Growers with orchards and greenhouses, and small workshops, move heavy crates and palletised goods along narrow rows of soft or uneven ground. Forklifts sink in or don't fit, and lifting by hand injures people. They need a remote-controlled tracked scissor lift platform. One person walks beside it, drives it to the load, and raises or lowers the deck to bench or trailer height. It carries goods, never people.

It works outdoors in rain, mud and dust, and is hosed down. It must not drive with the deck raised. The deck must stay up if power or a hose fails, and must come down by hand without power, from outside the scissor. It needs a stop button on the machine, and a way to secure the raised deck for service. Growers will charge it from the 48 V chargers they own.

| Need | Target or limit |
|---|---|
| Payload | 500 kg, centre of mass up to 400 mm above the deck |
| Load footprint | Euro pallet, 1,200 × 800 mm |
| Deck height, lowered | at most 650 mm |
| Deck height, raised | at least 1,050 mm |
| Full rise or descent | 8 to 12 s |
| Overall width | at most 1,000 mm |
| Overall length | at most 1,900 mm |
| Own mass | at most 450 kg |
| Clearance between tracks | at least 140 mm |
| Mean ground pressure, loaded | at most 35 kPa |
| Speed | 1.8 to 3 km/h |
| Loaded driving, deck down | climb 10°, turn on the spot |
| Supply and rated drive power | 48 V, 2,000 W |
| Volume | 200 a year |

The designer's answer:

**What the load asks**

The working mass is 330 kg, but the pieces as sized add up to nearer 380 kg, so I use 380. Loaded weight is 880 × 9.81 = 8.6 kN. Three cases matter:

- Lift-off with the arms nearly flat. The cylinder lifts payload, deck (48 kg) and half the arms (20 kg): 568 × 9.81 = 5.57 kN.
- A 10° climb. With 7% rolling resistance it takes 8.6 × (0.17 + 0.07) = 2.1 kN, or 1.05 kN a side.
- A loaded turn on the spot. With friction of 0.6, scrubbing takes 0.6 × 8.6 × 1,040 / 4 / 714 = 1.9 kN a side. Rolling adds 0.3, making 2.2 kN.

**Getting low and high enough**

| Choice | Alternative | Why it loses |
|---|---|---|
| One scissor stage | Two stages | One stage already rises 614 mm; a second adds four arms, their pivots and their play |
| Inclined cylinder under the inner arms | Horizontal cylinder on the rolling ends | 5.57 / tan 6.5° = 49 kN, against 16.5 |
| Hydraulic cylinder | Self-locking screw | At 35% efficiency it needs 1.2 kW for 0.42 kW of lift, and must be cranked down without power |
| Rocking bogies | Six fixed wheels a side | On a bump, one wheel carries what its neighbours drop |
| Helical-hypoid reducer | Worm reducer | At about 45% efficiency from rest, peak pull is 1.6 kN; the turn needs 2.2 |

The arms have 1,080 mm between end pins and swing from 6.5° to 43°. The deck's top goes from 579 to 1,194 mm. It measures 1,530 × 826 mm, so a pallet stands wholly on it.

**The lift at its worst angle**

At 6.5° the deck rises 1,073 mm per radian, and the cylinder's lever about the fixed pivot is 363 mm. Thrust is 5.57 × 1,073 / 363 = 16.5 kN. On a 50 mm bore that is 8.4 MPa. I rate the lift at 10 MPa; the relief valve opens at 12, and the cylinder is built for 16. At the top it falls to about 11 kN. The lift uses 256 of the 260 mm stroke. At 3 l/min that takes 10 s, and a flow regulator gives the loaded deck the same time down.

Each inner arm is 65 × 15 mm S355. Beyond the lifting tube it carries 3.06 kN × 192 mm + 1.16 kN × 732 mm = 1.44 kN m. Divided by 10,560 mm³, that is 136 MPa. The 56 × 7 mm lifting tube sees 8.2 kN × 223 mm / 11,800 mm³ = 155 MPa.

Moments about the centre pivot show that the base rollers push upward, as the deck rollers do. All four therefore run under the channels' upper flanges, which are 5 mm thick. Two solid posts carry the closed scissor, so driving shocks bypass the cylinder.

The cylinder stands on a 60 × 60 × 4 mm beam between the hull sides. Beside the batteries, each side has a window whose 60 mm corners lead the thrust into sill and lintel.

**Tracks that follow the ground**

The rubber tracks are 150 mm wide and lie flat over 1,040 mm: 8.6 kN / (2 × 0.15 × 1.04 m²) = 28 kPa. Each side has two fixed end wheels and two bogies that rock 12° each way. The idler spring gives 184 N/mm × 25 mm = 4.6 kN. In reverse the idler takes about 1.85 times the track's pull, or 4.1 kN in a loaded turn, so it stays put. It can recoil 20 mm for a stone.

**Torque at the sprocket**

Each side has a 1,000 W, 3,000 rpm motor and a 50:1 reducer: 3.2 × 50 × 0.9 = 144 N m. At a 92 mm pitch radius that is 1.57 kN rated and 3.1 kN peak. The reducer is rated at 350 N m, against a 288 N m peak. One turn moves 8 × 72 = 576 mm, so 60 rpm gives 2.1 km/h. The 4 N m brake holds 4 × 50 / 0.092 = 2.2 kN a side.

The sprocket's teeth overhang the outer 6206 bearing by 30 mm, and the bearings lie 61 mm apart. At peak the sprocket takes 4.9 kN and the outer bearing 4.9 × 91 / 61 = 7.3 kN, against a static rating of 11.2.

**Made at 200 a year**

Press dies don't pay at this volume. Laser, saw and brake shape most of the structure, and only wheels, sprockets and housings earn casting patterns.

| Pieces | Material | Process | What it asks of the shape |
|---|---|---|---|
| Hull floor, track frames, deck pan | S235 | laser, bend, weld | flat blanks, few bends |
| Hull sides | S355 plate | laser, weld | flat blanks |
| Rims, pivot beams, top frame without its two frame bars | S235 box tube | saw, weld | straight lengths, square or mitred |
| Cross tubes, frame bars, tie tube, joist, stringers, channels | S355 sections | saw, weld | the same |
| Arms, lugs, props | S355 plate | laser, then ream, drill or broach | arm pivots reamed after welding |
| Loose rod for the props | S235 plate | laser | one flat strip |
| Road wheels, idlers, axle housings | cast iron | sand casting, turning | 2° draft on cast walls |
| Sprockets | ductile iron | sand casting, turning, broaching | two opposite keyways |
| Axles, pivot pins, drive shafts | C45 | turning, drilling, milling | tapped ends or circlip grooves |
| Carrier rollers | PA6 | turning | a bearing seat from each side |
| Fuse hood | PP | laser, hot bending | one strip |

Tracks, motors, reducers, cylinder, power pack, bearings, batteries, radio and drivers are bought.

**Stopping, holding and wiring**

Four 12 V, 20 Ah batteries feed 10 mm² cable through an 80 A fuse, main switch and contactor. The stop button breaks the supply to every coil: the contactor drops, the brakes apply and the lowering valve stays shut. One inductive switch ends the rise; another enables the tracks only while the deck is down.

A check valve holds the deck, and the cylinder has a hose-burst valve. A pull cable from the rear panel opens the lowering valve by hand. No cable goes to the deck. The hose has a slack loop, because the barrel travels with the arms.

**Building and servicing it**

1. Weld chassis, arm frame and deck in jigs.
2. Load batteries, power pack and electrics from above.
3. Slide the drives in from the rear, then fit carrier rollers and tensioners.
4. Fit wheels and bogies from below. Draw the idlers in by up to 45 mm and lever the tracks on.
5. Set the outer arms in the base channels and lower the inner frame between them.
6. Pin the cylinder, bolt on the props, slide the deck over its rollers and pin it.

For service, raise the deck fully. From beyond the deck's edge, slip the loose rod's eye over each prop's peg, which stands out 15 mm behind the prop bar, and swing the prop out. The props catch the outer arms at 41°. They are swung back the same way.

The props' bolts lie 413 − 236 = 177 mm inside the deck's edge, so a hand on a prop would be under a deck that only the hydraulics hold. The stowed pegs lie 413 − 219 = 194 mm inside it. The rod is 700 mm long: leaning 25°, it reaches 690 × sin 25° = 292 mm sideways from its eye, which leaves its grip outside. It is loose, as the closing scissor would strike a fixed handle.

**Check against the brief**

| Target | Verdict |
|---|---|
| 500 kg | Met by calculation: 8.4 of 10 MPa in the cylinder at the worst angle, and at most an estimated 200 of 355 MPa in hull sides, frame bars and tie tube; the fatigue life of the welds listed below is still to be worked out; proof load to be tested |
| Load's centre 400 mm above the deck | Met by calculation: on the 10° climb it shifts 979 × tan 10° = 173 mm, and the end wheels stand 520 mm from the middle; stability with the deck raised on uneven ground, and the slope on which it may lift, are to be worked out, then tested |
| Euro pallet | Met: 1,530 × 826 mm |
| Deck heights | Met: 579 of at most 650 mm, and 1,194 of at least 1,050 mm |
| Rise and descent | Met by calculation with the load: 10 s each way, within 8 to 12. Not shown for the empty deck's descent: at the top only 667 N × 790 / 403 / 1,963 mm² = 0.7 MPa drives the oil out, so the pressure lost in valve, regulator and hose is to be worked out |
| Width | Met: 867 of 1,000 mm, over the axle bolts |
| Length | Met: 1,689 of 1,900 mm, track lugs to stop bracket |
| Mass | Met on the 330 kg estimate and on the 380 kg sum, of 450 kg; to be weighed |
| Clearance | Met: 154 mm under the ends of the battery straps' bolts, of at least 140 |
| Ground pressure | Met: 28 of 35 kPa |
| Speed | Met: 2.1 km/h, within 1.8 to 3 |
| 10° climb | Met by calculation: 1.05 of 1.57 kN a side |
| Turn on the spot | Within peak torque only, 2.2 of 3.1 kN; how long motors and drivers can give 2.2 / 1.57 = 1.4 times their rated torque must be got from their makers; to be tested |
| 48 V, 2,000 W | Met: 4 × 12 V and 2 × 1,000 W; whether the growers' chargers suit lead-acid batteries, the 10 A fuse and the socket is open: the growers must be asked for their type, current and plug; batteries, fuse or socket must be changed to suit, and the charging tested |
| 200 a year | Not shown: it needs no press dies, but the hours of welding and assembly are to be worked out |
| No driving when raised, holding, hand lowering, stop, service support | Provided, with a loose rod that sets the props from beyond the deck's edge; to be tested |
| Never people | Open: a sign against riding isn't in the model yet and must be added |
| Rain, mud and hosing | Not yet met: bearings are sealed, the control box is IP65 and the floor drains, but the hull has open windows and the hood over fuses and contactor has open ends. Fuses, contactor and minus bar must move into a closed IP65 box with cable glands; its room and heat are to be worked out, the water protection of motors, power pack, main switch and gauge checked, and the machine then hosed as a test |

These weak spots stay open; the last three still need strain tests and fatigue sums:

- The batteries hold 48 × 20 = 960 Wh, under half an hour at full rated drive power, and lead-acid gives less still at 42 A. The growers must be asked how long it has to run; more time needs larger batteries.
- A jam that drives the recoil spring to its stop (8.3 kN) puts 8.3 × 91 / 61 = 12.4 kN on the outer drive bearing. That is above its static rating and may dent the races, so a 6306 (16 kN) in a wider housing must take its place.
- With the loaded machine on two diagonal wheels, I estimate about 200 MPa at the window corners and at the front frame bar's weld. Both need a strain test and regular inspection. S235 would leave only 235 / 200 = 1.2 against yield, so the hull sides and both frame bars, which are alike and easily swapped, are made of S355, for 355 / 200 = 1.8. Stronger steel doesn't help a weld against fatigue, so the life of the bar's weld is still to be worked out from the measured strain.
- With the whole load 138 mm off centre, the tie tube between the inner arms reaches an estimated 190 MPa, also to be tested. It is made of S355, for 355 / 190 = 1.9 against yield, where S235 would give 1.2. Its welds need the same fatigue sum.
- The lifting tube's welds carry the whole thrust, at up to 155 MPa in every loaded lift.

The model that follows still has the open hood, which lets water onto live 48 V parts. The hood, the outer drive bearings, the missing sign against riding, the open stability of the raised deck and the three missing fatigue sums hold up its release, as a cracked weld could bring the deck down on someone.

design.py (build123d, millimetres) builds the pieces and their assembly, and ends with product, the parts list, where each made piece names the folder of its shop programs. Its other words: bodies: what moves as one, the first standing still; joins: how the copies of a body hold; joints: a tree, each at 0 in the pose drawn; stops: copies that meet at the end of a range; loops: pins that close a linkage; couples: gears, screws, belts and cables; rolls: how it runs on the floor; springs: their two ends; cables: drawn only; order: each copy with the way it comes from, and how far; show: about six seconds of the product at work; along: threaded on before the wire is fixed; beside: lies by the product; bends: pressed aside as the other moves; carries: the load of its use; yearly: how many are made in a year; spec: the ratings, loads, sizes and flows of such a product; drives: what moves each axis; tools: tool points with their payload. Part 1 of 4:

FILE: design.py
"""Radio-controlled tracked carrier with one hydraulic scissor stage, 500 kg."""
import math
from collections import namedtuple

from build123d import *

# x runs from the idlers (front, -x) to the sprockets (rear, +x); the left side is -y.

SIDES = (-1, 1)
UP = (Align.CENTER, Align.CENTER, Align.MIN)
DOWN = (Align.CENTER, Align.CENTER, Align.MAX)
SHEET, PLATE, THICK = 2.5, 4, 10  # the stock thicknesses of the chassis
LEAD = 0.5  # lead-in chamfer of bores
CLEAR = {3: 3.4, 4: 4.5, 5: 5.5, 8: 9, 10: 11, 12: 13, 16: 17}  # clearance holes
PITCH = {3: 0.5, 4: 0.7, 5: 0.8, 8: 1.25, 10: 1.5, 12: 1.75, 16: 2}
TAP_DRILL = {8: 6.8, 10: 8.5, 12: 10.2, 16: 14}
DRILL_PAST = 3  # pitches of drilled hole under a blind thread

# ---- Rubber track 150 x 72 x 48
TRACK_Y, TRACK_W, TRACK_PITCH, TRACK_LINKS = 357, 150, 72, 48
BELT, CORD = 14, 8  # the belt's thickness; its steel cords lie this far from the inner face
LUG_H, LUG_EDGE_H, LUG_FOOT, LUG_TOP, LUG_SWEEP = 16, 11, 44, 11, 10
WINDOW_L, WINDOW_W = 42, 24  # for the sprocket's teeth, between the steel cross bars
HORN_H, HORN_FOOT, HORN_TOP, HORN_W, HORN_Y = 20, 28, 12, 10, 18
TRACK_PHASE = 37  # from the sprocket's top to the first cross bar
TOP_RUN = 345  # height of the belt's inner face

# ---- Running gear
WHEEL_R, WHEEL_HALF, WHEEL_GAP, WHEEL_WALL, WHEEL_HUB_R = 68, 48, 26, 5, 29
WHEEL_Z = LUG_H + BELT + WHEEL_R
END_WHEEL_X, BOGIE_X, BOGIE_Z, BOGIE_HALF, BOGIE_SWING = 520, 183, 140, 89, 12
BOGIE_IN, BOGIE_EAR_X, BOGIE_END_R, BOGIE_EAR_R = 53, 52, 20, 12
IDLER_X, IDLER_R, IDLER_HALF, IDLER_HUB_R = -705, 98, 33, 32
IDLER_RIM_HALF, IDLER_RIM, IDLER_WEB_HALF = 11, 9, 4
IDLER_HOLES, IDLER_HOLE, IDLER_HOLE_R = 6, 30, 59
IDLER_Z = TOP_RUN - IDLER_R
SPROCKET_X, SPROCKET_R, SPROCKET_TEETH = 664, 84, 8
SPROCKET_Z = TOP_RUN - SPROCKET_R
TOOTH_H, TOOTH_FOOT, TOOTH_TIP, SPROCKET_RIM_HALF, SPROCKET_RIM, SPROCKET_WEB_HALF = 15, 34, 12, 10, 12, 6
SPROCKET_HUB_R, SPROCKET_HUB_HALF, SPROCKET_NECK, SPROCKET_HOLES, SPROCKET_HOLE, SPROCKET_HOLE_R = 28, 22, 45, 4, 26, 50
CARRIER_X, CARRIER_R, CARRIER_W, CARRIER_GAP, CARRIER_EDGE = 78, 50, 32, 27, 5
SPACER_D, SPACER_BORE, SPACER_L = 20, 16, 8  # one beside the post, one between the inner rings
CARRIER_Z = TOP_RUN - CARRIER_R
POST, POST_OVER, POST_BOLT_X = 40, 18, 11
DRAFT = 0.035  # slope of cast walls, 2 degrees
CAST_FILLET = 3

Bearing = namedtuple("Bearing", "bore outside width ring")
WHEEL_BEARING = Bearing(20, 47, 14, 28.6)  # 6204-2RS
CARRIER_BEARING = Bearing(15, 35, 11, 21.4)  # 6202-2RS
DRIVE_BEARING = Bearing(30, 62, 16, 41)  # 6206-2RS C3, as both its rings sit tight
Clip = namedtuple("Clip", "t groove slot lug back gap hole")
BORE_CLIP = {47: Clip(1.75, 49.5, 1.85, 6.4, 4.4, 7.3, 2.5), 62: Clip(2, 65, 2.15, 7.3, 5.5, 8.1, 2.5)}  # DIN 472
SHAFT_CLIP = {16: Clip(1, 15.2, 1.1, 3.7, 2.2, 3.3, 1.7), 20: Clip(1.2, 19, 1.3, 4, 2.6, 3.6, 2), 25: Clip(1.2, 23.9, 1.3, 4.4, 3, 4.2, 2)}  # DIN 471
HUB_EDGE = 6  # from a hub's end to its bearing
AXLE_COLLAR, AXLE_THREAD, AXLE_TAPPED = 26, 12, 24
RUN, PRESS = 0.04, 0.03  # a journal is this much under its bush; a pressed seat this much over its hole
WELD_PLAY = 0.2  # of a pin in welded lugs, which a jig holds in line
HUB_SEAT, CARRIER_SEAT = WHEEL_BEARING.outside - 0.02, CARRIER_BEARING.outside - 0.08  # the outer rings turn, so they sit tight: N7 in iron, more in nylon
SLEEVE_D, SLEEVE_SPIGOT, BUSH_D, BOGIE_BUSH_L = 34, 30, 23, 20
CARRIER_THREAD, CARRIER_TAPPED = 8, 19

# ---- Track frames
FRAME_HALF_L, FRAME_HALF_W, FRAME_TOP = 560, 65, 212
FRAME_IN = FRAME_HALF_W - PLATE
# the lower edge of a track plate from its middle to its end: x, z, corner radius
SKIRT = [(112, 142, 20), (150, 92, 30), (214, 92, 30), (275, 158, 28), (385, 68, 40), (FRAME_HALF_L, 68, 28)]
CROSS_X, CROSS, CROSS_WALL = 400, 40, 2.5

# ---- Tensioner
# In reverse the idler takes 1.85 times the track's pull, 4.1 kN in a loaded turn. The spring holds 4.6 kN, and 8.3 kN at its stop;
# at peak torque it gives 6 mm, which frees a third of the length that would let the track ride over the teeth.
GUIDE, GUIDE_WALL, GUIDE_X0, GUIDE_X1 = 70, 4.5, -480, -350
SLIDE, SLIDE_WALL, SLIDE_END = 60, 3, GUIDE_X1
FORK_IN, FORK_T, FORK_H, BRIDGE_X, BRIDGE_W = 35, 8, 58, -565, 100
SPRING_X, SPRING_FITTED, SPRING_FREE, SPRING_D, SPRING_WIRE, SPRING_COILS = -265, 200, 225, 68, 13, 9.5
SEAT_D, SEAT_T = SLIDE, 8  # it passes through the guide
RECOIL = 20
ABUTMENT_X, ABUTMENT_W, ABUTMENT_H, ABUTMENT_HOLE = SPRING_X + SPRING_FITTED, 100, 70, 22  # the hole clears the rod when the slide tips in its guide
GUSSET_L, GUSSET_H, GUSSET_TOE, GUSSET_Y = 80, 55, 6, 42
STOP_SLEEVE, STOP_SLEEVE_WALL = 40, 2.5  # welded to the seat; it also centres the spring
ROD_D, ROD_L, ROD_IN = 16, 365, 15  # 30 mm of it lie behind the stop nut, to take up a track that has stretched
ROD_WASHER_D, ROD_WASHER_T = 30, 3  # ISO 7089

# ---- Hull and top frame
FLOOR_TOP, HULL_X0, HULL_X1, HULL_HALF_W = FRAME_TOP - PLATE - CROSS, -622, 690, 260
FLOOR_Z = FLOOR_TOP - SHEET
DRAIN, DRAIN_XS, DRAIN_Y = 16, (-520, -20, 322), 150  # a pair in each closed bay of the floor
HULL_TOP, SILL_TOP, LINTEL_Z = 386, 202, 350
HULL_WINDOW = (-110, 160)
HULL_WINDOW_R = 60  # wide corners lead the lift's load into sill and lintel
DRIVE_BAY_X, DRIVE_SILL = 445, 193
LINTEL_FLANGE = (50, 3)  # a flat bar that ties the lintel over each drive to the top frame
PANEL_HALF_W, PANEL_TOP = 125, 340  # the rear panel
RAIL, RAIL_WALL, RAIL_HALF_L, RAIL_HALF_W = 30, 2, 772, 330
REST_X = 150
BAR_XS, BAR_Z = (-CROSS_X, REST_X), HULL_TOP + RAIL / 2
BASE_Z = HULL_TOP + RAIL
CHANNEL_H, CHANNEL_W, CHANNEL_WALL = 40, 30, 5  # under load all four rollers bear on the upper flanges, with up to 2.7 kN
BASE_HALF_L, BASE_HALF_W = 775, 315
CHANNEL_Y = BASE_HALF_W - CHANNEL_W  # the channels' open side
TACKS, TACK_X, TACK_PITCH, TACK_L, TACK_LEG = 7, -745, 225, 20, 5  # the stitch welds between base and top frame
BEAM_X, BEAM, BEAM_WALL = -512, 40, 3
FOOT_BEAM_X, FOOT_BEAM, FOOT_BEAM_WALL = 235, 60, 4
FOOT = (175, 195)  # the cylinder's lower pin
FOOT_LUG_R = 25

# ---- Scissor
ARM_HALF, ARM_W, ARM_T, ARM_TIP_R, ARM_TAPER = 540, 65, 15, 18, 56
ARM_OFFSET = ARM_W / 2 - ARM_TIP_R  # the end pins lie this far off the bar's middle line
ARM_REACH = math.hypot(ARM_HALF, ARM_OFFSET)
ANGLE, ANGLE_LOW, ANGLE_HIGH = 37, 6.5, 43  # of the line through an arm's pins
INNER_Y, OUTER_Y = 252, 269
PIN, PIN_HEAD, PIN_HEAD_H, PIN_TAIL = 20, 26, 3, 3
NIB, NIB_L, NIB_AT, NIB_OUT = 4, 16, 2.5, 2  # a dowel under each pin's head lies in a keyway and keeps the pin from turning
NIB_WAY_W, NIB_WAY_OUT = NIB + 0.2, NIB_OUT + 0.5
PIVOT_LUG_T, PIVOT_LUG_Y = 5, 12  # from an arm's middle to its lugs' middles
BUSH_L, BUSH_FLANGE, BUSH_FLANGE_T = 16.5, 30, 1.5
ROLLER_D, ROLLER_W, ROLLER_PIN, ROLLER_BUSH_D, ROLLER_BUSH_L, ROLLER_COLLAR = 29, 18, 16, 18, 15, 26
ROLLER_Y, ROLLER_PLAY = 295, 0.2
FIXED = (-463, BASE_Z + CHANNEL_WALL + ROLLER_D / 2)
CENTRE_ROD, CENTRE_PIN_END, CENTRE_ROD_END, CROSS_PIN, CROSS_PIN_Y, CENTRE_HEAD = 14, 226, 242, 5, 234, 25
LIFT_TUBE_AT, LIFT_TUBE, LIFT_TUBE_WALL = -192, 56, 7  # along the inner arms, from their middle
EYE_AT, LIFT_LUG_R, LIFT_LUG_Y = (-129, 14), 27, 21
TIE_AT, TIE, TIE_WALL = -474, (20, 40), 2
BRACE, BRACE_WALL, BRACE_AT, BRACE_Y = 20, 3, -380, 85
INNER_HALF = INNER_Y - ARM_T / 2
REST_W, REST_Y = 25, 268  # the solid posts that carry the closed scissor

# ---- Service props: swung outward, they stand in the way of the outer arms' tips and hold the deck at 41 degrees
PROP_Y, PROP_L, PROP_W, PROP_T, PROP_HOLE = 236, 48, 28, 15, 10.2
PEG, PEG_L, PEG_AT = 6, 60, 25  # it lies on the bar's top at each end of the swing, and stands out behind the bar for the rod's eye
PROP_ROD_L, PROP_ROD_W, PROP_ROD_EYE, PROP_ROD_AT = 700, 20, 9, (-350, 760)  # the loose rod that swings the props from beyond the deck's edge
PROP_LEAN = math.degrees(math.acos((RAIL + PEG) / 2 / PEG_AT))
PROP_X, WAVE_WASHER_D, WAVE_WASHER_T = CROSS_X - RAIL / 2 - PROP_T, 20, 0.5

# ---- Two limit switches look at the right outer arm's inner face: one ends the rise, one reports the deck down
SENSORS = [(312, 424), (250, 451)]  # x, z
SENSOR_D, SENSOR_L, SENSOR_CAP, SENSOR_GAP, SENSOR_SLOT = 18, 55, 10, 4, 27
SENSOR_Y = OUTER_Y - ARM_T / 2 - SENSOR_GAP
TAB_Y, TAB_Z, TAB_R = 234, 378, 16  # the tab's inner face and underside

# ---- Cylinder 50/30 x 260, single-acting, barrel upward
BORE, RAM, STROKE, CLOSED, BARREL = 50, 30, 260, 380, 60
EYE_PIN, EYE_R, EYE_W, EYE_PIN_HEAD = 25, 23, 30, 32
NECK, CAP, PISTON, GLAND = 33, 8, 22, 24
FEED_PIPE, FEED_OFF, FEED_END, FEED_ELBOW = 12, 39, 270, 30

# ---- Deck
DECK_HALF_L, DECK_HALF_W, DECK_EDGE, DECK_T = 765, 413, 47, 2
RIM_W, RIM_H, RIM_WALL = 25, 45, 1.5
RIM_HALF_L, RIM_HALF_W = DECK_HALF_L - DECK_T, DECK_HALF_W - DECK_T
JOIST_W, JOIST_H, JOIST_WALL, JOIST_X = 50, 30, 2, 20
DECK_CHANNEL = (RIM_W - RIM_HALF_L, 655)  # the rollers enter at its open rear end
OUTRIGGER_XS = (BEAM_X, JOIST_X, CROSS_X, DECK_CHANNEL[1] - RIM_W)

# ---- Track drive: 1,000 W motor, helical-hypoid reducer size 075
RATIO, INPUT_RISE, REDUCER_W, REDUCER_BOSS, REDUCER_HALF, REDUCER_TOP = 50, 63, 112, 3, 86, 112
REDUCER_BORE, REDUCER_SLEEVE, REDUCER_SLEEVE_L, PILOT, BOLT_CIRCLE, INPUT_FACE = 28, 45, 120, 95, 115, 130
MOTOR_FLANGE, MOTOR_FLANGE_T, MOTOR_BOLTS, MOTOR_D, MOTOR_L, MOTOR_SHAFT, BRAKE_D, BRAKE_L = 110, 12, 92, 104, 165, 19, 90, 42
MOUNT_Y = HULL_HALF_W - PLATE  # the drive plate's outer face
REDUCER_Y = MOUNT_Y - THICK - REDUCER_W / 2
DRIVE_PLATE = [(-103, -91), (22, -91), (70, -48), (70, 121), (-103, 121)]  # about the sprocket's axis
DRIVE_BOLTS = [(-88, -80), (5, -80), (-88, 106), (55, 106)]
HOUSING_L, HOUSING_D, HOUSING_FLANGE, HOUSING_FLANGE_T, HOUSING_SPIGOT = 90, 76, 134, 10, 5
HOUSING_BORE = DRIVE_BEARING.outside - 0.02  # N7
SHAFT_SEAT = DRIVE_BEARING.bore + 0.015  # the inner rings turn, so they sit tight: k6
DRIVE_SEATS = (2, 63)  # where the two bearings begin, from the drive plate; the outer one lies against the sprocket's hub
SEAL_W, SHAFT_COLLAR = 8, 37
SPROCKET_AT = TRACK_Y - MOUNT_Y
SPROCKET_BACK = DRIVE_SEATS[1] + DRIVE_BEARING.width - SPROCKET_AT  # the neck's end, from the teeth's middle
SPROCKET_NECK_L = 11.5  # the hub's inner end is turned down, and runs in the housing's seal
SHAFT_END = SPROCKET_AT + SPROCKET_HUB_HALF - 1
REDUCER_AT = REDUCER_Y - MOUNT_Y
SHAFT_THREAD, SHAFT_TAPPED, SHAFT_WASHER = 10, 23, 46
KEY_W, KEY_H, KEY_SUNK, KEY_OUT, REDUCER_KEY_L, SPROCKET_KEY_L = 8, 7, 4, 3.3, 100, 40  # DIN 6885
SPROCKET_KEY_AT = SHAFT_END - 2 - SPROCKET_KEY_L / 2  # the middle of the sprocket's two opposite keys

# ---- Electrics and power pack
BATTERY, BATTERY_X, POLE, POLE_H = (181, 77, 170), -18, (75, 26), 10
PAD_LEG, PAD_T, PAD_FITTED = 100, 10, 7  # foam lines each strap, and takes up the slot between hull and fence; it is squeezed by a third
BATTERY_Y = MOUNT_Y - PAD_FITTED - BATTERY[1] / 2
STRAP_W, STRAP_Y, STRAP_FOOT, FENCE, FENCE_L = 25, BATTERY_Y + 18, 28, (3, 20), 300  # the strap lies 25 clear of the poles
CUSHION_Z = 18  # above the floor, clear of the hull's weld
STRAP_HALF, STRAP_H = BATTERY[0] + PAD_FITTED + SHEET, BATTERY[2] + PAD_FITTED + SHEET
STRAP_BOLT_X = STRAP_HALF + 17
PACK, PACK_AXIS, PACK_BOLTS, MANIFOLD = (-305, -30), 72, 82, (100, 60, 125)
PUMP_MOTOR_D, PUMP_MOTOR_L, TANK_D, TANK_L, PORT_Z, PORT_L = 114, 170, 130, 185, 100, 22
DRIVER, DRIVER_AT, DRIVER_HOLES, EAR = (150, 85, 45), (500, 190), (136, 60), 4
DRIVER_PHASES, DRIVER_HALL, DRIVER_PLUS, DRIVER_MINUS, DRIVER_CONTROL = (-25, 12), (-25, -20), (5, 0), (27, 0), (50, 0)
BOX, BOX_X, BOX_WALL, BOX_LID, BOX_HOLES, BOX_LID_HOLES = (180, 130, 60), 545, 3, 10, (196, 100), (166, 116)
GLAND_XS, GLAND_Z, GLAND_D, GLAND_BORE = (-66, -38, -10, 18, 46), 44, 16, 8
BOARD, BOARD_T, BOARD_X, BOARD_BOSS, PLUG_Y = (140, 96), 1.6, -12, 7, 40
BOARD_HOLES, BOARD_HOLE = [(x, y) for x in (-64, 0, 64) for y in (-23, 23)], 3.2
RECEIVER, RECEIVER_X, RECEIVER_PLUG, DOWN_PLUG = (22, 37, 13), 73, (48, 0), (-64, -14)
BUS_X, FOOT_HOLES = 322, 84  # the 48 V distribution stands between the foot beam and the rear cross tube
MINUS_AT, CONTACTOR_AT, FUSE_AT, FUSE_BLOCK_AT = ((BUS_X, y) for y in (-85, -32, 22, 62))
CONTACTOR_D, CONTACTOR_H, CONTACTOR_STUDS, FUSE_STUDS, FOUR_STUDS, STUD_TOP = 58, 68, (-14, 14), (-22, 22), (-27, -9, 9, 27), 40
FUSE_WAYS, FUSE_WAY_Z = (-22, 0, 22), 14
HOOD_L, HOOD_HALF, HOOD_H, HOOD_T, HOOD_FOOT, HOOD_SCREW_Y = 104, 112, 108, 2, 22, 125  # the insulating hood over it
CLINCH_D, CLINCH_HOLE = 8.7, 6.4
LOOP_W, LOOP_H, LOOP_WIRE, LOOP_BEND, LOOP_X, LOOP_Y = 50, 22, 6, 10, -100, 100  # the loops that the long cables are tied in
KNOB_AT, SWITCH_AT, SOCKET_AT, GAUGE_AT, AERIAL_AT = (-85, 305), (78, 290), (22, 262), (0, 310), (-25, 262)  # y, z on the rear panel
KNOB_HOLE, SWITCH_HOLE, SOCKET_HOLE, GAUGE_HOLE, AERIAL_HOLE, SWITCH_SCREWS = 10.2, 32, 21.2, 28.3, 6.5, 52
KNOB_DEEP, SWITCH_DEEP, SOCKET_DEEP, GAUGE_DEEP, AERIAL_DEEP = 30, 50, 20, 35, 15
# The stop button stands upright behind the frame, clear of deck and tracks, where it is seen and struck from above
STOP_X, STOP_Z, STOP_LEG, STOP_BRACKET_W = 820, 366, 50, 72
STOP_BOX, STOP_BASE_H, STOP_BOX_H, STOP_WALL, STOP_ENTRY = 68, 27, 53, 2.5, 20
STOP_SCREWS = [(k * 20, k * 27) for k in SIDES]
CABLE_BEND = 3.5  # in diameters

# ---- Transmitter
TRANSMITTER_AT, TRANSMITTER_TURN, TRANSMITTER_T = (-860, 760), -35, 44
TRANSMITTER_EDGE = [(78, 5, 16), (82, 65, 20), (85, 74, 20), (84, 138, 22), (32, 161, 8), (27, 169, 6)]  # its right half: x, y, corner radius
STICK, STICK_WELL = (52, 99), 26
SPINE_H, KEYPAD_H, KEYPAD_Y, GRIP_SUNK, TRIM_UP, TRIM_SIDE = 3, 1.5, 30, 2, (16, 84), (42, 63)


# ================================================================ Worked-out places
def polar(r, degrees, about=(0, 0)):
    return about[0] + r * math.cos(math.radians(degrees)), about[1] + r * math.sin(math.radians(degrees))


def grid(at, size):
    return [(at[0] + a * size[0] / 2, at[1] + b * size[1] / 2) for a in SIDES for b in SIDES]


def bar_angle(angle=ANGLE):
    return angle - math.degrees(math.atan2(ARM_OFFSET, ARM_HALF))


def on_inner(along, across=0, angle=ANGLE):
    """x and z of a point of the inner arms."""
    return polar(across, bar_angle(angle) + 90, polar(along, bar_angle(angle), polar(ARM_REACH, angle, FIXED)))


def cylinder_length(angle=ANGLE):
    return math.dist(on_inner(*EYE_AT, angle), FOOT)


def lean(angle=ANGLE):
    x, z = on_inner(*EYE_AT, angle)
    return math.degrees(math.atan2(z - FOOT[1], x - FOOT[0]))


CENTRE, EYE = on_inner(0), on_inner(*EYE_AT)
ROLLING_X, UPPER_Z = polar(2 * ARM_REACH, ANGLE, FIXED)
DECK_UNDER = UPPER_Z + ROLLER_D / 2 + CHANNEL_WALL
LEAN = lean()
REST_SLOPE, CLOSED_CENTRE = bar_angle(ANGLE_LOW), on_inner(0, angle=ANGLE_LOW)
REST_H = round(CLOSED_CENTRE[1] - BASE_Z - (REST_X - CLOSED_CENTRE[0]) * math.tan(math.radians(REST_SLOPE)) - ARM_W / 2 / math.cos(math.radians(REST_SLOPE)), 1)
BRACE_ANGLE = math.degrees(math.atan2(INNER_HALF - BRACE_Y, LIFT_TUBE_AT - LIFT_TUBE / 2 - BRACE_AT))
BRACE_L = (INNER_HALF - BRACE_Y) / math.sin(math.radians(BRACE_ANGLE))
FLOOR_BOLTS = [*grid((BOX_X, 0), BOX_HOLES), *[p for s in SIDES for p in grid((DRIVER_AT[0], s * DRIVER_AT[1]), DRIVER_HOLES)],
               *[(x + s * FOOT_HOLES / 2, y) for x, y in (CONTACTOR_AT, FUSE_AT, FUSE_BLOCK_AT, MINUS_AT) for s in SIDES]]
STRAP_BOLTS = [(BATTERY_X + k * STRAP_BOLT_X, s * STRAP_Y) for s in SIDES for k in SIDES]
HOOD_SCREWS = [(BUS_X, s * HOOD_SCREW_Y) for s in SIDES]
PACK_HOLES = [(PACK[0] + k * PACK_BOLTS / 2, PACK[1]) for k in SIDES]
FLOOR_HOLES = [(FLOOR_BOLTS, CLEAR[5]), (STRAP_BOLTS, CLEAR[8]), (PACK_HOLES, CLEAR[10]), (HOOD_SCREWS, CLINCH_HOLE), ([(x, s * DRAIN_Y) for x in DRAIN_XS for s in SIDES], DRAIN)]
PANEL_HOLES = [(KNOB_AT, KNOB_HOLE), (SWITCH_AT, SWITCH_HOLE), (SOCKET_AT, SOCKET_HOLE), (GAUGE_AT, GAUGE_HOLE), (AERIAL_AT, AERIAL_HOLE)]
PANEL_BOLTS = [(SWITCH_AT[0] + k * SWITCH_SCREWS / 2, SWITCH_AT[1]) for k in SIDES]
STRINGERS = [(RIM_W - RIM_HALF_L, BEAM_X - BEAM / 2), (BEAM_X + BEAM / 2, JOIST_X - JOIST_W / 2), (JOIST_X + JOIST_W / 2, RIM_HALF_L - RIM_W)]

# the wheels that turn the track: x, z, radius
TURNS = [(SPROCKET_X, SPROCKET_Z, SPROCKET_R), (IDLER_X, IDLER_Z, IDLER_R), (-END_WHEEL_X, WHEEL_Z, WHEEL_R), (END_WHEEL_X, WHEEL_Z, WHEEL_R)]


def track_runs():
    """Each straight run: the wheel that it leaves, the wheel that it reaches, its outward direction and its length."""
    runs = []
    for a, b in zip(TURNS, TURNS[1:] + TURNS[:1]):
        span = math.dist(a[:2], b[:2])
        out = math.degrees(math.atan2(b[1] - a[1], b[0] - a[0]) - math.acos((a[2] - b[2]) / span))
        runs.append((a, b, out % 360, math.sqrt(span**2 - (a[2] - b[2]) ** 2)))
    return runs


def track_stations(start):
    """One place a pitch on the belt's inner face, with its Y pointing outward."""
    runs, legs = track_runs(), []
    for (a, b, out, length), after in zip(runs, runs[1:] + runs[:1]):
        legs += [(length, a, out, 0), (math.radians((after[2] - out) % 360) * (b[2] + CORD), b, out, 1)]
    whole, places = sum(leg[0] for leg in legs), []
    for link in range(TRACK_LINKS):
        s = (start + link * whole / TRACK_LINKS) % whole
        for length, wheel, out, bent in legs:
            if s <= length:
                out += math.degrees(s / (wheel[2] + CORD)) * bent
                places.append(Location(polar(0 if bent else s, out + 90, polar(wheel[2], out, wheel)), out - 90))
                break
            s -= length
    return places


TOOTH_ANGLE = 90 + math.degrees((TRACK_PHASE - TRACK_PITCH / 2) / (SPROCKET_R + CORD))


# ================================================================ Forms that several pieces share
def turned(profile):
    """A round piece about Z from its half section of (radius, z)."""
    with BuildPart() as part:
        with BuildSketch(Plane.XZ):
            Polygon(*profile, align=None)
        revolve(axis=Axis.Z)
    return part.part


def solid_of(outside):
    return turned([(0, outside[0][1]), *outside, (0, outside[-1][1])])


def both_ends(half):
    """A section that is alike on both sides of z = 0, from its upper half."""
    return [(r, -z) for r, z in reversed(half)] + half


def outline(corners):
    """A flat shape from corners (x, y) or (x, y, radius)."""
    with BuildSketch() as shape:
        Polygon(*[c[:2] for c in corners], align=None)
        for x, y, radius in [c for c in corners if len(c) == 3]:
            fillet(shape.vertices().sort_by_distance((x, y, 0))[0], radius)
    face = shape.face()
    return Sketch([face if face.normal_at().Z > 0 else -face])


def rectangle(w, h, *radius):
    return [(a * w / 2, b * h / 2, *radius) for a, b in ((-1, -1), (1, -1), (1, 1), (-1, 1))]


def belt_shape(circles):
    """The flat shape inside a string drawn round circles (x, y, radius), which are given anticlockwise."""
    outs = [math.degrees(math.atan2(b[1] - a[1], b[0] - a[0]) - math.acos((a[2] - b[2]) / math.dist(a[:2], b[:2]))) for a, b in zip(circles, circles[1:] + circles[:1])]
    with BuildSketch() as shape:
        with BuildLine():
            for a, b, out, after in zip(circles, circles[1:] + circles[:1], outs, outs[1:] + outs[:1]):
                Line(polar(a[2], out, a), polar(b[2], out, b))
                CenterArc(b[:2], b[2], out, (after - out) % 360)
        make_face()
    return shape.sketch


def plate(shape, thickness, holes=(), seats=()):
    """A flat piece about z = 0, with plain holes and reamed seats ((x, y), diameter)."""
    with BuildPart() as part:
        extrude(shape, amount=thickness / 2, both=True)
        for at, d in holes:
            with Locations(at):
                Hole(d / 2)
        for at, d in seats:
            with Locations(at):
                add(bored(d, thickness / 2), mode=Mode.SUBTRACT)
    return part.part


def keyed(piece, at, pin):
    """A flat piece with the keyway for a pin's nib, toward +x of its hole."""
    with BuildPart() as part:
        add(piece)
        with Locations(at):
            Box(pin / 2 + NIB_WAY_OUT, NIB_WAY_W, 2 * ARM_T, align=(Align.MIN, Align.CENTER, Align.CENTER), mode=Mode.SUBTRACT)
    return part.part


def mitred(section, length, start, end):
    """A length of stock along X about its middle; a mitre moves the cut by its tangent times y."""
    reach = 100
    with BuildPart() as part:
        with BuildSketch(Plane.YZ):
            add(section)
        extrude(amount=length / 2 + reach, both=True)
        for way, angle in ((-1, start), (1, end)):
            normal = (*polar(way, -angle), 0)
            split(bisect_by=Plane((way * length / 2, 0, 0), z_dir=normal), keep=Keep.BOTTOM)
    return part.part


def box_tube(w, h, wall, length, start=0, end=0):
    with BuildSketch() as section:
        RectangleRounded(w, h, 1.5 * wall)
        RectangleRounded(w - 2 * wall, h - 2 * wall, 0.5 * wall, mode=Mode.SUBTRACT)
    return mitred(section.sketch, length, start, end)


def round_tube(d, wall, length):
    with BuildPart() as part:
        Cylinder(d / 2, length)
        Hole(d / 2 - wall)
    return part.part


def channel(length, start=0, end=0):
    """The back of the web lies on y = 0, the flanges point to +y."""
    with BuildSketch() as section:
        Rectangle(CHANNEL_W, CHANNEL_H, align=(Align.MIN, Align.CENTER))
        with Locations((CHANNEL_WALL, 0)):
            Rectangle(CHANNEL_W, CHANNEL_H - 2 * CHANNEL_WALL, align=(Align.MIN, Align.CENTER), mode=Mode.SUBTRACT)
    return mitred(section.sketch, length, start, end)


def flange(width, height, t, wider=0):
    """A wall bent up, with an inner radius of t, from the edge x = 0 of a sheet that lies on z = 0."""
    with BuildPart() as part:
        with BuildSketch(Plane.XZ):
            with Locations((0, 2 * t)):
                Circle(2 * t)
                Circle(t, mode=Mode.SUBTRACT)
            Rectangle(2 * t, 2 * t, align=(Align.MIN, Align.MIN), mode=Mode.INTERSECT)
        extrude(amount=width / 2, both=True)
        with Locations((1.5 * t, 0, 2 * t)):
            Box(t, width + 2 * wider, height - 2 * t, align=UP)
    return part.part


def hat(half, h, t, foot, width):
    """A strip bent to a hat that stands on z = 0, with its feet along X."""
    side = [(half - t, h - t, t), (half - t, 0, 2 * t), (half + foot, 0), (half + foot, t), (half, t, t), (half, h, 2 * t)]
    with BuildPart() as part:
        with BuildSketch(Plane.XZ):
            add(outline(side + [(-c[0], *c[1:]) for c in reversed(side)]))
        extrude(amount=width / 2, both=True)
    return part.part


def drilled_depth(d, tapped):
    return math.ceil(tapped + DRILL_PAST * PITCH[d])


def tapped_hole(d, tapped):
    """A blind thread from z = 0 downward, with its countersink and the drilled hole under it."""
    core, depth = TAP_DRILL[d] / 2, drilled_depth(d, tapped)
    return solid_of([(d / 2 + LEAD, 0), (d / 2, -LEAD), (d / 2, -tapped), (core, -tapped), (core, -depth), (0.01, -depth - 0.6 * core)])


def bored(d, half):
    """A through bore about z = 0 with a lead-in at each end."""
    return solid_of(both_ends([(d / 2, half - LEAD), (d / 2 + LEAD, half)]))


def clip_groove(d, z):
    """A DIN 472 groove that begins at z."""
    clip = BORE_CLIP[d]
    return solid_of([(clip.groove / 2, z), (clip.groove / 2, z + clip.slot)])


def rounded_section(corners):
    with BuildPart() as part:
        with BuildSketch(Plane.XZ):
            add(outline(corners))
        revolve(axis=Axis.Z)
    return part.part


def mirrored_section(half):
    return [(c[0], -c[1], *c[2:]) for c in reversed(half) if c[1]] + half


def cast_hole(d, half):
    """A hole through a web, with draft from the parting at z = 0."""
    return solid_of([(d / 2 + half * DRAFT, -half), (d / 2, 0), (d / 2 + half * DRAFT, half)])


# ================================================================ Chassis
def make_hull_floor():
    x0, x1 = HULL_X0 + 2 * SHEET, HULL_X1 - 2 * SHEET
    with BuildPart() as part:
        with Locations(((x0 + x1) / 2, 0)):
            Box(x1 - x0, 2 * HULL_HALF_W, SHEET, align=UP)
        with Locations(Location((x0, 0), 180)):
            add(flange(2 * HULL_HALF_W, HULL_TOP - FLOOR_Z, SHEET))
        with Locations((x1, 0)):
            add(flange(2 * PANEL_HALF_W, PANEL_TOP - FLOOR_Z, SHEET))  # the rear panel
        for places, d in FLOOR_HOLES:
            with Locations(*places):
                Cylinder(d / 2, SHEET, align=UP, mode=Mode.SUBTRACT)
        with BuildSketch(Plane.YZ.offset(HULL_X1)):
            for (y, z), d in PANEL_HOLES + [(at, CLEAR[5]) for at in PANEL_BOLTS]:
                with Locations((y, z - FLOOR_Z)):
                    Circle(d / 2)
        extrude(amount=-SHEET, mode=Mode.SUBTRACT)
    return part.part


LINTEL_START, LINTEL_END = CROSS_X - RAIL / 2, RAIL_HALF_L - 8


def make_hull_side():
    """Drawn in the machine's x and z; it carries the top frame, the foot beam and a drive plate."""
    front, half, top = HULL_X0 + SHEET, CROSS / 2 + 0.25, FLOOR_TOP + CROSS
    notches = [c for x in (-CROSS_X, CROSS_X) for c in ((x - half, FLOOR_TOP), (x - half, top, 2), (x + half, top, 2), (x + half, FLOOR_TOP))]
    end = HULL_X1 - 2 * SHEET
    with BuildSketch() as shape:
        add(outline([(front, FLOOR_TOP + 4), (front + 4, FLOOR_TOP), *notches, (end, FLOOR_TOP), (end, DRIVE_SILL, 5), (DRIVE_BAY_X, DRIVE_SILL, 25),
                     (DRIVE_BAY_X, LINTEL_Z, 25), (RAIL_HALF_L - RAIL, LINTEL_Z, 10), (LINTEL_END, HULL_TOP - 8), (LINTEL_END, HULL_TOP), (front, HULL_TOP)]))
        with Locations((sum(HULL_WINDOW) / 2, (SILL_TOP + LINTEL_Z) / 2)):
            RectangleRounded(HULL_WINDOW[1] - HULL_WINDOW[0], LINTEL_Z - SILL_TOP, HULL_WINDOW_R, mode=Mode.SUBTRACT)
    return plate(shape.sketch, PLATE, [((SPROCKET_X + x, SPROCKET_Z + z), CLEAR[10]) for x, z in DRIVE_BOLTS])


def make_lintel_flange():
    with BuildPart() as part:
        Box(LINTEL_END - LINTEL_START, *LINTEL_FLANGE)
    return part.part


def make_cross_tube():
    return box_tube(CROSS, CROSS, CROSS_WALL, 2 * (TRACK_Y + FRAME_HALF_W))


def make_foot_beam():
    return box_tube(FOOT_BEAM, FOOT_BEAM, FOOT_BEAM_WALL, 2 * MOUNT_Y)


def make_foot_lug():
    back, low, high = FOOT_BEAM_X - FOOT_BEAM / 2 - FOOT[0], FLOOR_TOP - FOOT[1], FOOT_LUG_R
    shape = outline([(-high, low), (back, low), (back, high), (-high, high, high - 1)])
    return keyed(plate(shape, THICK, seats=[((0, 0), EYE_PIN + WELD_PLAY)]), (0, 0), EYE_PIN)


def make_track_plate():
    """Drawn in the machine's x and z. The scallops let the bogies' bolts pass."""
    with BuildSketch() as shape:
        add(outline([*[(-x, z, r) for x, z, r in reversed(SKIRT)], *SKIRT, (FRAME_HALF_L, FRAME_TOP), (-FRAME_HALF_L, FRAME_TOP)]))
        with Locations(*[(k * CROSS_X, FLOOR_TOP + CROSS / 2 - 0.25) for k in SIDES]):
            RectangleRounded(CROSS + 0.5, CROSS + 0.5, 3, mode=Mode.SUBTRACT)
    return plate(shape.sketch, PLATE, [((k * x, z), CLEAR[AXLE_THREAD]) for k in SIDES for x, z in ((END_WHEEL_X, WHEEL_Z), (BOGIE_X, BOGIE_Z))])


def make_track_top():
    return plate(outline(rectangle(2 * FRAME_HALF_L, 2 * FRAME_IN)), PLATE, [((CARRIER_X + k * POST_BOLT_X, 0), CLEAR[8]) for k in SIDES])


def make_frame_rail():
    return box_tube(RAIL, RAIL, RAIL_WALL, 2 * RAIL_HALF_L - RAIL, 45, -45)


def make_frame_end():
    return box_tube(RAIL, RAIL, RAIL_WALL, 2 * RAIL_HALF_W - RAIL, 45, -45)


def make_frame_bar():
    return box_tube(RAIL, RAIL, RAIL_WALL, 2 * (RAIL_HALF_W - RAIL))


def make_prop_bar():
    with BuildPart() as part:
        add(make_frame_bar())
        with Locations(*[Plane((k * PROP_Y, 0, 0), z_dir=(0, 1, 0)) for k in SIDES]):
            Hole(PROP_HOLE / 2)
    return part.part


def make_tack_weld():
    """A fillet along X, in the corner between y = 0 and z = 0."""
    with BuildPart() as part:
        with Locations(Plane.YZ):
            add(rounded_section(mirrored_section([(TACK_LEG, TACK_L / 2, TACK_LEG - 1), (0, TACK_L / 2)])))
        Box(TACK_L, TACK_LEG, TACK_LEG, align=(Align.CENTER, Align.MAX, Align.MIN), mode=Mode.INTERSECT)
    return part.part


def make_base_channel():
    return channel(2 * BASE_HALF_L, 45, -45)


def make_base_end():
    return box_tube(CHANNEL_W, CHANNEL_H, RAIL_WALL, 2 * BASE_HALF_W - CHANNEL_W, 45, -45)


def make_pivot_beam():
    return box_tube(BEAM, BEAM, BEAM_WALL, 2 * CHANNEL_Y)


def make_pivot_lug():
    r, back = ARM_TIP_R - 1, BEAM_X + BEAM / 2 - FIXED[0]
    shape = outline([(back, -r), (r + 2, -r, r - 1), (r + 2, r, r - 1), (back, r)])
    return keyed(plate(shape, PIVOT_LUG_T, seats=[((0, 0), PIN + WELD_PLAY)]), (0, 0), PIN)


def make_rest_post():
    """Its top is sawn to the slope of the closed outer arm, which lies flat on it."""
    with BuildSketch() as section:
        Rectangle(RAIL, REST_W)
    return mitred(section.sketch, REST_H, 0, -REST_SLOPE)


def make_service_prop():
    """About its pivot."""
    with BuildSketch() as shape, Locations((PROP_L / 2, 0)):
        SlotCenterToCenter(PROP_L, PROP_W)
    return plate(shape.sketch, PROP_T, [((0, 0), PROP_HOLE), ((PEG_AT, 0), PEG)])


def make_prop_rod():
    """A flat strip with an eye at each end: one for the props' pegs, one to hang it up by."""
    with BuildSketch() as shape:
        SlotOverall(PROP_ROD_L, PROP_ROD_W)
    return plate(shape.sketch, PLATE, [((k * (PROP_ROD_L - PROP_ROD_W) / 2, 0), PROP_ROD_EYE) for k in SIDES])


TAB_X0, TAB_X1 = SENSORS[1][0] - TAB_R, SENSORS[0][0] + SENSOR_SLOT / 2 - SENSOR_D / 2 + TAB_R
TAB_FOOT = MOUNT_Y - TAB_Y


def sensor_leaf():
    """The upright part of the tab, in the machine's x and z. Each switch is set along a slot."""
    (rear_x, rear_z), (front_x, front_z) = SENSORS
    root, top = TAB_Z + 2 * SHEET, front_z + SENSOR_SLOT / 2 - SENSOR_D / 2 + TAB_R
    with BuildSketch() as shape:
        add(outline([(TAB_X0, root), (TAB_X1, root), (TAB_X1, rear_z + TAB_R, 10), (front_x + TAB_R, top, 10), (TAB_X0, top, 10)]))
        with Locations(Location(SENSORS[0]), Location(SENSORS[1], 90)):
            SlotOverall(SENSOR_SLOT, SENSOR_D + 0.4, mode=Mode.SUBTRACT)
    return shape.sketch


def make_sensor_tab():
    """Drawn in the machine's x and z; its foot is bent toward the hull's side, at -z."""
    with BuildPart() as part:
        extrude(sensor_leaf(), amount=-SHEET)
        with Locations(Plane(((TAB_X0 + TAB_X1) / 2, TAB_Z + 2 * SHEET, 0), x_dir=(0, -1, 0), z_dir=(0, 0, -1))):
            add(flange(TAB_X1 - TAB_X0, TAB_FOOT, SHEET))
    return part.part


STOP_SHELF = STOP_X - RAIL_HALF_L - 2 * PLATE  # from the stop button's axis to the bracket's bend


def stop_shelf():
    """The flat part of the stop button's bracket, about the button's axis."""
    half = STOP_BRACKET_W / 2
    return outline([(-STOP_SHELF, -half), (half, -half, 8), (half, half, 8), (-STOP_SHELF, half)])


def make_stop_bracket():
    with BuildPart() as part:
        extrude(stop_shelf(), amount=PLATE)
        with Locations(*STOP_SCREWS):
            Hole(CLEAR[4] / 2)
        with Locations(Location((-STOP_SHELF, 0), 180)):
            add(flange(STOP_BRACKET_W, STOP_LEG, PLATE))
    return part.part


def make_battery_fence():
    with BuildPart() as part:
        Box(FENCE_L, *FENCE)
    return part.part


def make_cable_loop():
    """A wire staple that stands on z = 0."""
    half, knee = LOOP_W / 2, LOOP_H - LOOP_BEND
    with BuildPart() as part:
        with BuildLine(Plane.XZ):
            Line((-half, 0), (-half, knee))
            RadiusArc((-half, knee), (LOOP_BEND - half, LOOP_H), LOOP_BEND)
            Line((LOOP_BEND - half, LOOP_H), (half - LOOP_BEND, LOOP_H))
            RadiusArc((half - LOOP_BEND, LOOP_H), (half, knee), LOOP_BEND)
            Line((half, knee), (half, 0))
        with BuildSketch(), Locations((-half, 0)):
            Circle(LOOP_WIRE / 2)
        sweep()
    return part.part


def make_battery_strap():
    """A hat section over two batteries; z = 0 is the floor's top."""
    with BuildPart() as part:
        add(hat(STRAP_HALF, STRAP_H, SHEET, STRAP_FOOT, STRAP_W))
        with GridLocations(2 * STRAP_BOLT_X, 0, 2, 1):
            Hole(CLEAR[8] / 2)
    return part.part


def make_fuse_hood():
    """It keeps tools and drips off the 48 V studs; the cables leave by its open ends."""
    with BuildPart() as part:
        add(hat(HOOD_HALF, HOOD_H, HOOD_T, HOOD_FOOT, HOOD_L))
        with GridLocations(2 * HOOD_SCREW_Y, 0, 2, 1):
            Hole(CLEAR[5] / 2)
    return part.part


# ================================================================ Running gear
def hub_seat(half):
    """Where a bearing's inner side lies in a hub."""
    return half - HUB_EDGE - WHEEL_BEARING.width


def hub_groove(half):
    return half - HUB_EDGE


def hub_bore(half):
    """The seat of two 6204 bearings, with a circlip groove outside each."""
    d = WHEEL_BEARING.outside
    with BuildPart() as part:
        add(bored(HUB_SEAT, half))
        add(clip_groove(d, hub_groove(half)))
        add(clip_groove(d, -hub_groove(half) - BORE_CLIP[d].slot))
    return part.part


def wheel_section(tread=0, ends=0):
    """Half the outside of a road wheel: two dished rims that straddle the track's horns. tread, ends: stock on what is turned."""
    rim, web, top = WHEEL_R - WHEEL_WALL, WHEEL_GAP + WHEEL_WALL, WHEEL_HALF + ends
    slope = (top - web) * DRAFT
    return [(WHEEL_HUB_R, WHEEL_GAP, CAST_FILLET), (WHEEL_R + tread, WHEEL_GAP), (WHEEL_R + tread, top), (rim + slope, top), (rim, web, CAST_FILLET),
            (WHEEL_HUB_R + slope, web, CAST_FILLET), (WHEEL_HUB_R, top), (0, top)]


def make_road_wheel():
    with BuildPart() as part:
        add(rounded_section(mirrored_section(wheel_section())))
        chamfer(part.edges().filter_by(GeomType.CIRCLE).filter_by(lambda e: e.radius == WHEEL_R and abs(e.center().Z) > WHEEL_HALF - 1), 1)
        add(hub_bore(WHEEL_HALF), mode=Mode.SUBTRACT)
    return part.part


def disc_section(r, rim, rim_half, web_half, hub_r, hub_half, stock):
    """Half the section of a cast disc wheel, from inside its rim to its axis."""
    return [(r - rim + rim_half * DRAFT, rim_half), (r - rim, web_half, CAST_FILLET), (hub_r + (hub_half - web_half) * DRAFT, web_half, CAST_FILLET),
            (hub_r - stock * DRAFT, hub_half + stock), (0, hub_half + stock)]


def idler_blank(stock=0):
    """stock: what the casting has on its tread and on the hub's ends."""
    section = disc_section(IDLER_R, IDLER_RIM, IDLER_RIM_HALF, IDLER_WEB_HALF, IDLER_HUB_R, IDLER_HALF, stock)
    tread = [(IDLER_R + stock + IDLER_RIM_HALF * DRAFT, 0)] if stock else []
    with BuildPart() as part:
        add(rounded_section(mirrored_section([*tread, (IDLER_R + stock, IDLER_RIM_HALF), *section])))
        with PolarLocations(IDLER_HOLE_R, IDLER_HOLES):
            add(cast_hole(IDLER_HOLE, IDLER_RIM_HALF), mode=Mode.SUBTRACT)
    return part.part


def make_idler():
    with BuildPart() as part:
        add(idler_blank())
        add(hub_bore(IDLER_HALF), mode=Mode.SUBTRACT)
    return part.part


def axle_outside(half, collar=0, d=WHEEL_BEARING.bore, collar_d=AXLE_COLLAR, ramp=0):
    """collar: half the length of the shoulder between the bearings, or of a seat that is pressed in over a ramp."""
    step = [(collar_d / 2, collar), (d / 2, collar + ramp)] if collar else []
    return both_ends([*step, (d / 2, half - 1), (d / 2 - 1, half)])


def axle(outside, thread, tapped):
    with BuildPart() as part:
        add(solid_of(outside))
        for way in SIDES:
            with Locations(Plane((0, 0, way * outside[-1][1]), z_dir=(0, 0, way))):
                add(tapped_hole(thread, tapped), mode=Mode.SUBTRACT)
    return part.part


END_AXLE = axle_outside(FRAME_IN, hub_seat(WHEEL_HALF))
BOGIE_AXLE = axle_outside(BOGIE_IN, hub_seat(WHEEL_HALF))
IDLER_AXLE = axle_outside(FORK_IN, hub_seat(IDLER_HALF))
BOGIE_PIVOT = axle_outside(FRAME_IN, d=PIN - RUN)
CARRIER_STACK = POST / 2 + 2 * (SPACER_L + CARRIER_BEARING.width)  # the bolt clamps both inner rings and both spacers; the axle ends short of it
CARRIER_AXLE = axle_outside(CARRIER_STACK - 1, POST / 2, CARRIER_BEARING.bore, CARRIER_BEARING.bore + PRESS, ramp=1)


def make_end_axle():
    return axle(END_AXLE, AXLE_THREAD, AXLE_TAPPED)


def make_bogie_axle():
    return axle(BOGIE_AXLE, AXLE_THREAD, AXLE_TAPPED)

def make_idler_axle():
    return axle(IDLER_AXLE, AXLE_THREAD, AXLE_TAPPED)


def make_bogie_pivot():
    return axle(BOGIE_PIVOT, AXLE_THREAD, AXLE_TAPPED)


def make_carrier_axle():
    return axle(CARRIER_AXLE, CARRIER_THREAD, CARRIER_TAPPED)


def make_bogie_plate():
    """About its pivot. An ear meets the track frame's top at each end of the swing."""
    drop, swing = WHEEL_Z - BOGIE_Z, math.radians(BOGIE_SWING)
    ear = (FRAME_TOP - PLATE - BOGIE_Z - BOGIE_EAR_R - BOGIE_EAR_X * math.sin(swing)) / math.cos(swing)
    with BuildSketch() as shape:
        add(belt_shape([(-BOGIE_HALF, drop, BOGIE_END_R), (BOGIE_HALF, drop, BOGIE_END_R), (BOGIE_EAR_X, ear, BOGIE_EAR_R), (-BOGIE_EAR_X, ear, BOGIE_EAR_R)]))
        add(outline([(-BOGIE_HALF + 8, drop - BOGIE_END_R - 2), (BOGIE_HALF - 8, drop - BOGIE_END_R - 2), (0, drop + 18, 40)]), mode=Mode.SUBTRACT)
    return plate(shape.sketch, PLATE, [((0, 0), SLEEVE_SPIGOT + 0.2), *[((k * BOGIE_HALF, drop), CLEAR[AXLE_THREAD]) for k in SIDES]])


SLEEVE_HALF = FRAME_IN - 0.3
BOGIE_SLEEVE = both_ends([(SLEEVE_D / 2, BOGIE_IN), (SLEEVE_SPIGOT / 2, BOGIE_IN), (SLEEVE_SPIGOT / 2, SLEEVE_HALF - LEAD), (SLEEVE_SPIGOT / 2 - LEAD, SLEEVE_HALF)])


def make_bogie_sleeve():
    with BuildPart() as part:
        add(solid_of(BOGIE_SLEEVE))
        add(bored(BUSH_D, SLEEVE_HALF), mode=Mode.SUBTRACT)
    return part.part


CARRIER_WEB, CARRIER_WEB_HALF = CARRIER_BEARING.outside - 5, SPACER_L / 2 - 0.1  # the web is narrower than the spacer, so the balls stay free


def make_carrier_roller():
    with BuildPart() as part:
        Cylinder(CARRIER_R, CARRIER_W)
        fillet(part.edges().filter_by(GeomType.CIRCLE), CARRIER_EDGE)
        r, half, seat = CARRIER_SEAT / 2, CARRIER_W / 2, CARRIER_WEB_HALF
        add(solid_of(both_ends([(CARRIER_WEB / 2, seat), (r, seat), (r, half - LEAD), (r + LEAD, half)])), mode=Mode.SUBTRACT)
    return part.part


def make_carrier_spacer():
    return round_tube(SPACER_D, (SPACER_D - SPACER_BORE) / 2, SPACER_L)


POST_H, POST_TAPPED = CARRIER_Z + POST_OVER - FRAME_TOP, 15


def make_carrier_post():
    with BuildPart() as part:
        Box(POST, POST, POST_H, align=UP)
        with Locations(Plane((0, 0, POST_H - POST_OVER), z_dir=(0, 1, 0))):
            add(bored(CARRIER_BEARING.bore, POST / 2), mode=Mode.SUBTRACT)
        with Locations(*[Plane((k * POST_BOLT_X, 0, 0), z_dir=(0, 0, -1)) for k in SIDES]):
            add(tapped_hole(8, POST_TAPPED), mode=Mode.SUBTRACT)
    return part.part


# ================================================================ Tensioner
def make_tension_guide():
    return box_tube(GUIDE, GUIDE, GUIDE_WALL, GUIDE_X1 - GUIDE_X0)


def make_abutment():
    low = FRAME_TOP - IDLER_Z
    corners = [(-ABUTMENT_W / 2, low), (ABUTMENT_W / 2, low), (ABUTMENT_W / 2, low + ABUTMENT_H, 12), (-ABUTMENT_W / 2, low + ABUTMENT_H, 12)]
    return plate(outline(corners), THICK, [((0, 0), ABUTMENT_HOLE)])


def make_abutment_gusset():
    return plate(outline([(0, 0), (GUSSET_L, 0), (GUSSET_L, GUSSET_TOE), (GUSSET_TOE, GUSSET_H), (0, GUSSET_H)]), PLATE)


def make_stop_sleeve():
    return round_tube(STOP_SLEEVE, STOP_SLEEVE_WALL, SPRING_FITTED - RECOIL)


def make_fork_cheek():
    r = FORK_H / 2
    with BuildSketch() as shape:
        Circle(r)
        Rectangle(BRIDGE_X - IDLER_X, FORK_H, align=(Align.MIN, Align.CENTER))
    return plate(shape.sketch, FORK_T, [((0, 0), CLEAR[AXLE_THREAD])])


def make_fork_bridge():
    return plate(outline(rectangle(BRIDGE_W, SLIDE + 6, 4)), FORK_T)


SLIDE_L = SLIDE_END - THICK - BRIDGE_X - FORK_T


def make_fork_slide():
    return box_tube(SLIDE, SLIDE, SLIDE_WALL, SLIDE_L)


def make_slide_plug():
    return plate(outline(rectangle(SLIDE - SLIDE_WALL, SLIDE - SLIDE_WALL, 4)), THICK, [((0, 0), ROD_D)])


def make_spring_seat():
    return round_tube(SEAT_D, (SEAT_D - CLEAR[ROD_D]) / 2, SEAT_T)


def make_recoil_spring():
    with BuildPart() as part:
        Cylinder(SPRING_D / 2, SPRING_FITTED, align=UP)
        Hole(SPRING_D / 2 - SPRING_WIRE)
    return part.part


# ================================================================ Track drive
def sprocket_blank(stock=0):
    """The casting: a disc with eight teeth and a hub."""
    with BuildPart() as tooth:
        for z in (0, SPROCKET_RIM_HALF):
            less = z * DRAFT
            with BuildSketch(Plane.XY.offset(z)):
                add(outline([(SPROCKET_R - 6, less - TOOTH_FOOT / 2 - 2), (SPROCKET_R + TOOTH_H - less, less - TOOTH_TIP / 2, 4),
                             (SPROCKET_R + TOOTH_H - less, TOOTH_TIP / 2 - less, 4), (SPROCKET_R - 6, TOOTH_FOOT / 2 + 2 - less)]))
        loft(ruled=True)
        mirror(about=Plane.XY)
    with BuildPart() as part:
        section = disc_section(SPROCKET_R, SPROCKET_RIM, SPROCKET_RIM_HALF, SPROCKET_WEB_HALF, SPROCKET_HUB_R, SPROCKET_HUB_HALF, stock)
        add(rounded_section(mirrored_section([(SPROCKET_R, 0), (SPROCKET_R - SPROCKET_RIM_HALF * DRAFT, SPROCKET_RIM_HALF), *section])))
        with PolarLocations(0, SPROCKET_TEETH):
            add(tooth.part)
        with PolarLocations(SPROCKET_HOLE_R, SPROCKET_HOLES):
            add(cast_hole(SPROCKET_HOLE, SPROCKET_RIM_HALF), mode=Mode.SUBTRACT)
    return part.part


SEAL_LEAD = 2.5


def make_sprocket():
    bore = DRIVE_BEARING.bore
    with BuildPart() as part:
        add(sprocket_blank())
        with BuildSketch(Plane.XY.offset(SPROCKET_BACK)):
            Circle(SPROCKET_HUB_R + CAST_FILLET)
            Circle(SPROCKET_NECK / 2, mode=Mode.SUBTRACT)
        extrude(amount=SPROCKET_NECK_L, mode=Mode.SUBTRACT)
        chamfer(part.edges().group_by(Axis.Z)[0], SEAL_LEAD)
        with Locations((0, 0, (SPROCKET_BACK + SPROCKET_HUB_HALF) / 2)):
            add(bored(bore, (SPROCKET_HUB_HALF - SPROCKET_BACK) / 2), mode=Mode.SUBTRACT)
        Box(bore + 2 * KEY_OUT, KEY_W, -3 * SPROCKET_BACK, mode=Mode.SUBTRACT)
    return part.part


def shaft_outside():
    """z = 0 is the drive plate's outer face. The slip fits for reducer and sprocket come off the shaft."""
    tail, seat, slip = REDUCER_BORE / 2 - 0.01, SHAFT_SEAT / 2, DRIVE_BEARING.bore / 2 - 0.01
    start, step = REDUCER_AT - REDUCER_SLEEVE_L / 2, REDUCER_AT + REDUCER_SLEEVE_L / 2 + 0.5
    a, b = DRIVE_SEATS[0] + DRIVE_BEARING.width, DRIVE_SEATS[1]
    return [(tail - 1, start), (tail, start + 1), (tail, step), (seat, step + 1), (seat, a), (SHAFT_COLLAR / 2, a), (SHAFT_COLLAR / 2, b), (seat, b),
            (seat, b + DRIVE_BEARING.width), (slip, b + DRIVE_BEARING.width + LEAD), (slip, SHAFT_END - 1), (slip - 1, SHAFT_END)]


KEYWAYS = [(REDUCER_AT, REDUCER_BORE / 2 - KEY_SUNK, 1, REDUCER_KEY_L),
           *[(SPROCKET_KEY_AT, DRIVE_BEARING.bore / 2 - KEY_SUNK, way, SPROCKET_KEY_L) for way in (1, -1)]]  # middle, floor, side, length


def keyway(z, floor, way=1):
    return Plane((way * floor, 0, z), x_dir=(0, 0, 1), z_dir=(way, 0, 0))


def make_drive_shaft():
    with BuildPart() as part:
        add(solid_of(shaft_outside()))
        with Locations((0, 0, SHAFT_END)):
            add(tapped_hole(SHAFT_THREAD, SHAFT_TAPPED), mode=Mode.SUBTRACT)
        for z, floor, way, length in KEYWAYS:
            with BuildSketch(keyway(z, floor, way)):
                SlotOverall(length, KEY_W)
            extrude(amount=KEY_H, mode=Mode.SUBTRACT)
    return part.part


def make_shaft_washer():
    return round_tube(SHAFT_WASHER, (SHAFT_WASHER - CLEAR[SHAFT_THREAD]) / 2, THICK)


HOUSING_GROOVES = (DRIVE_SEATS[0] - BORE_CLIP[62].slot, DRIVE_SEATS[1] + DRIVE_BEARING.width)
HOUSING_PILOT = PILOT - 0.04
HOUSING_HOLES = [polar(BOLT_CIRCLE / 2, 45 + 90 * k) for k in range(4)]
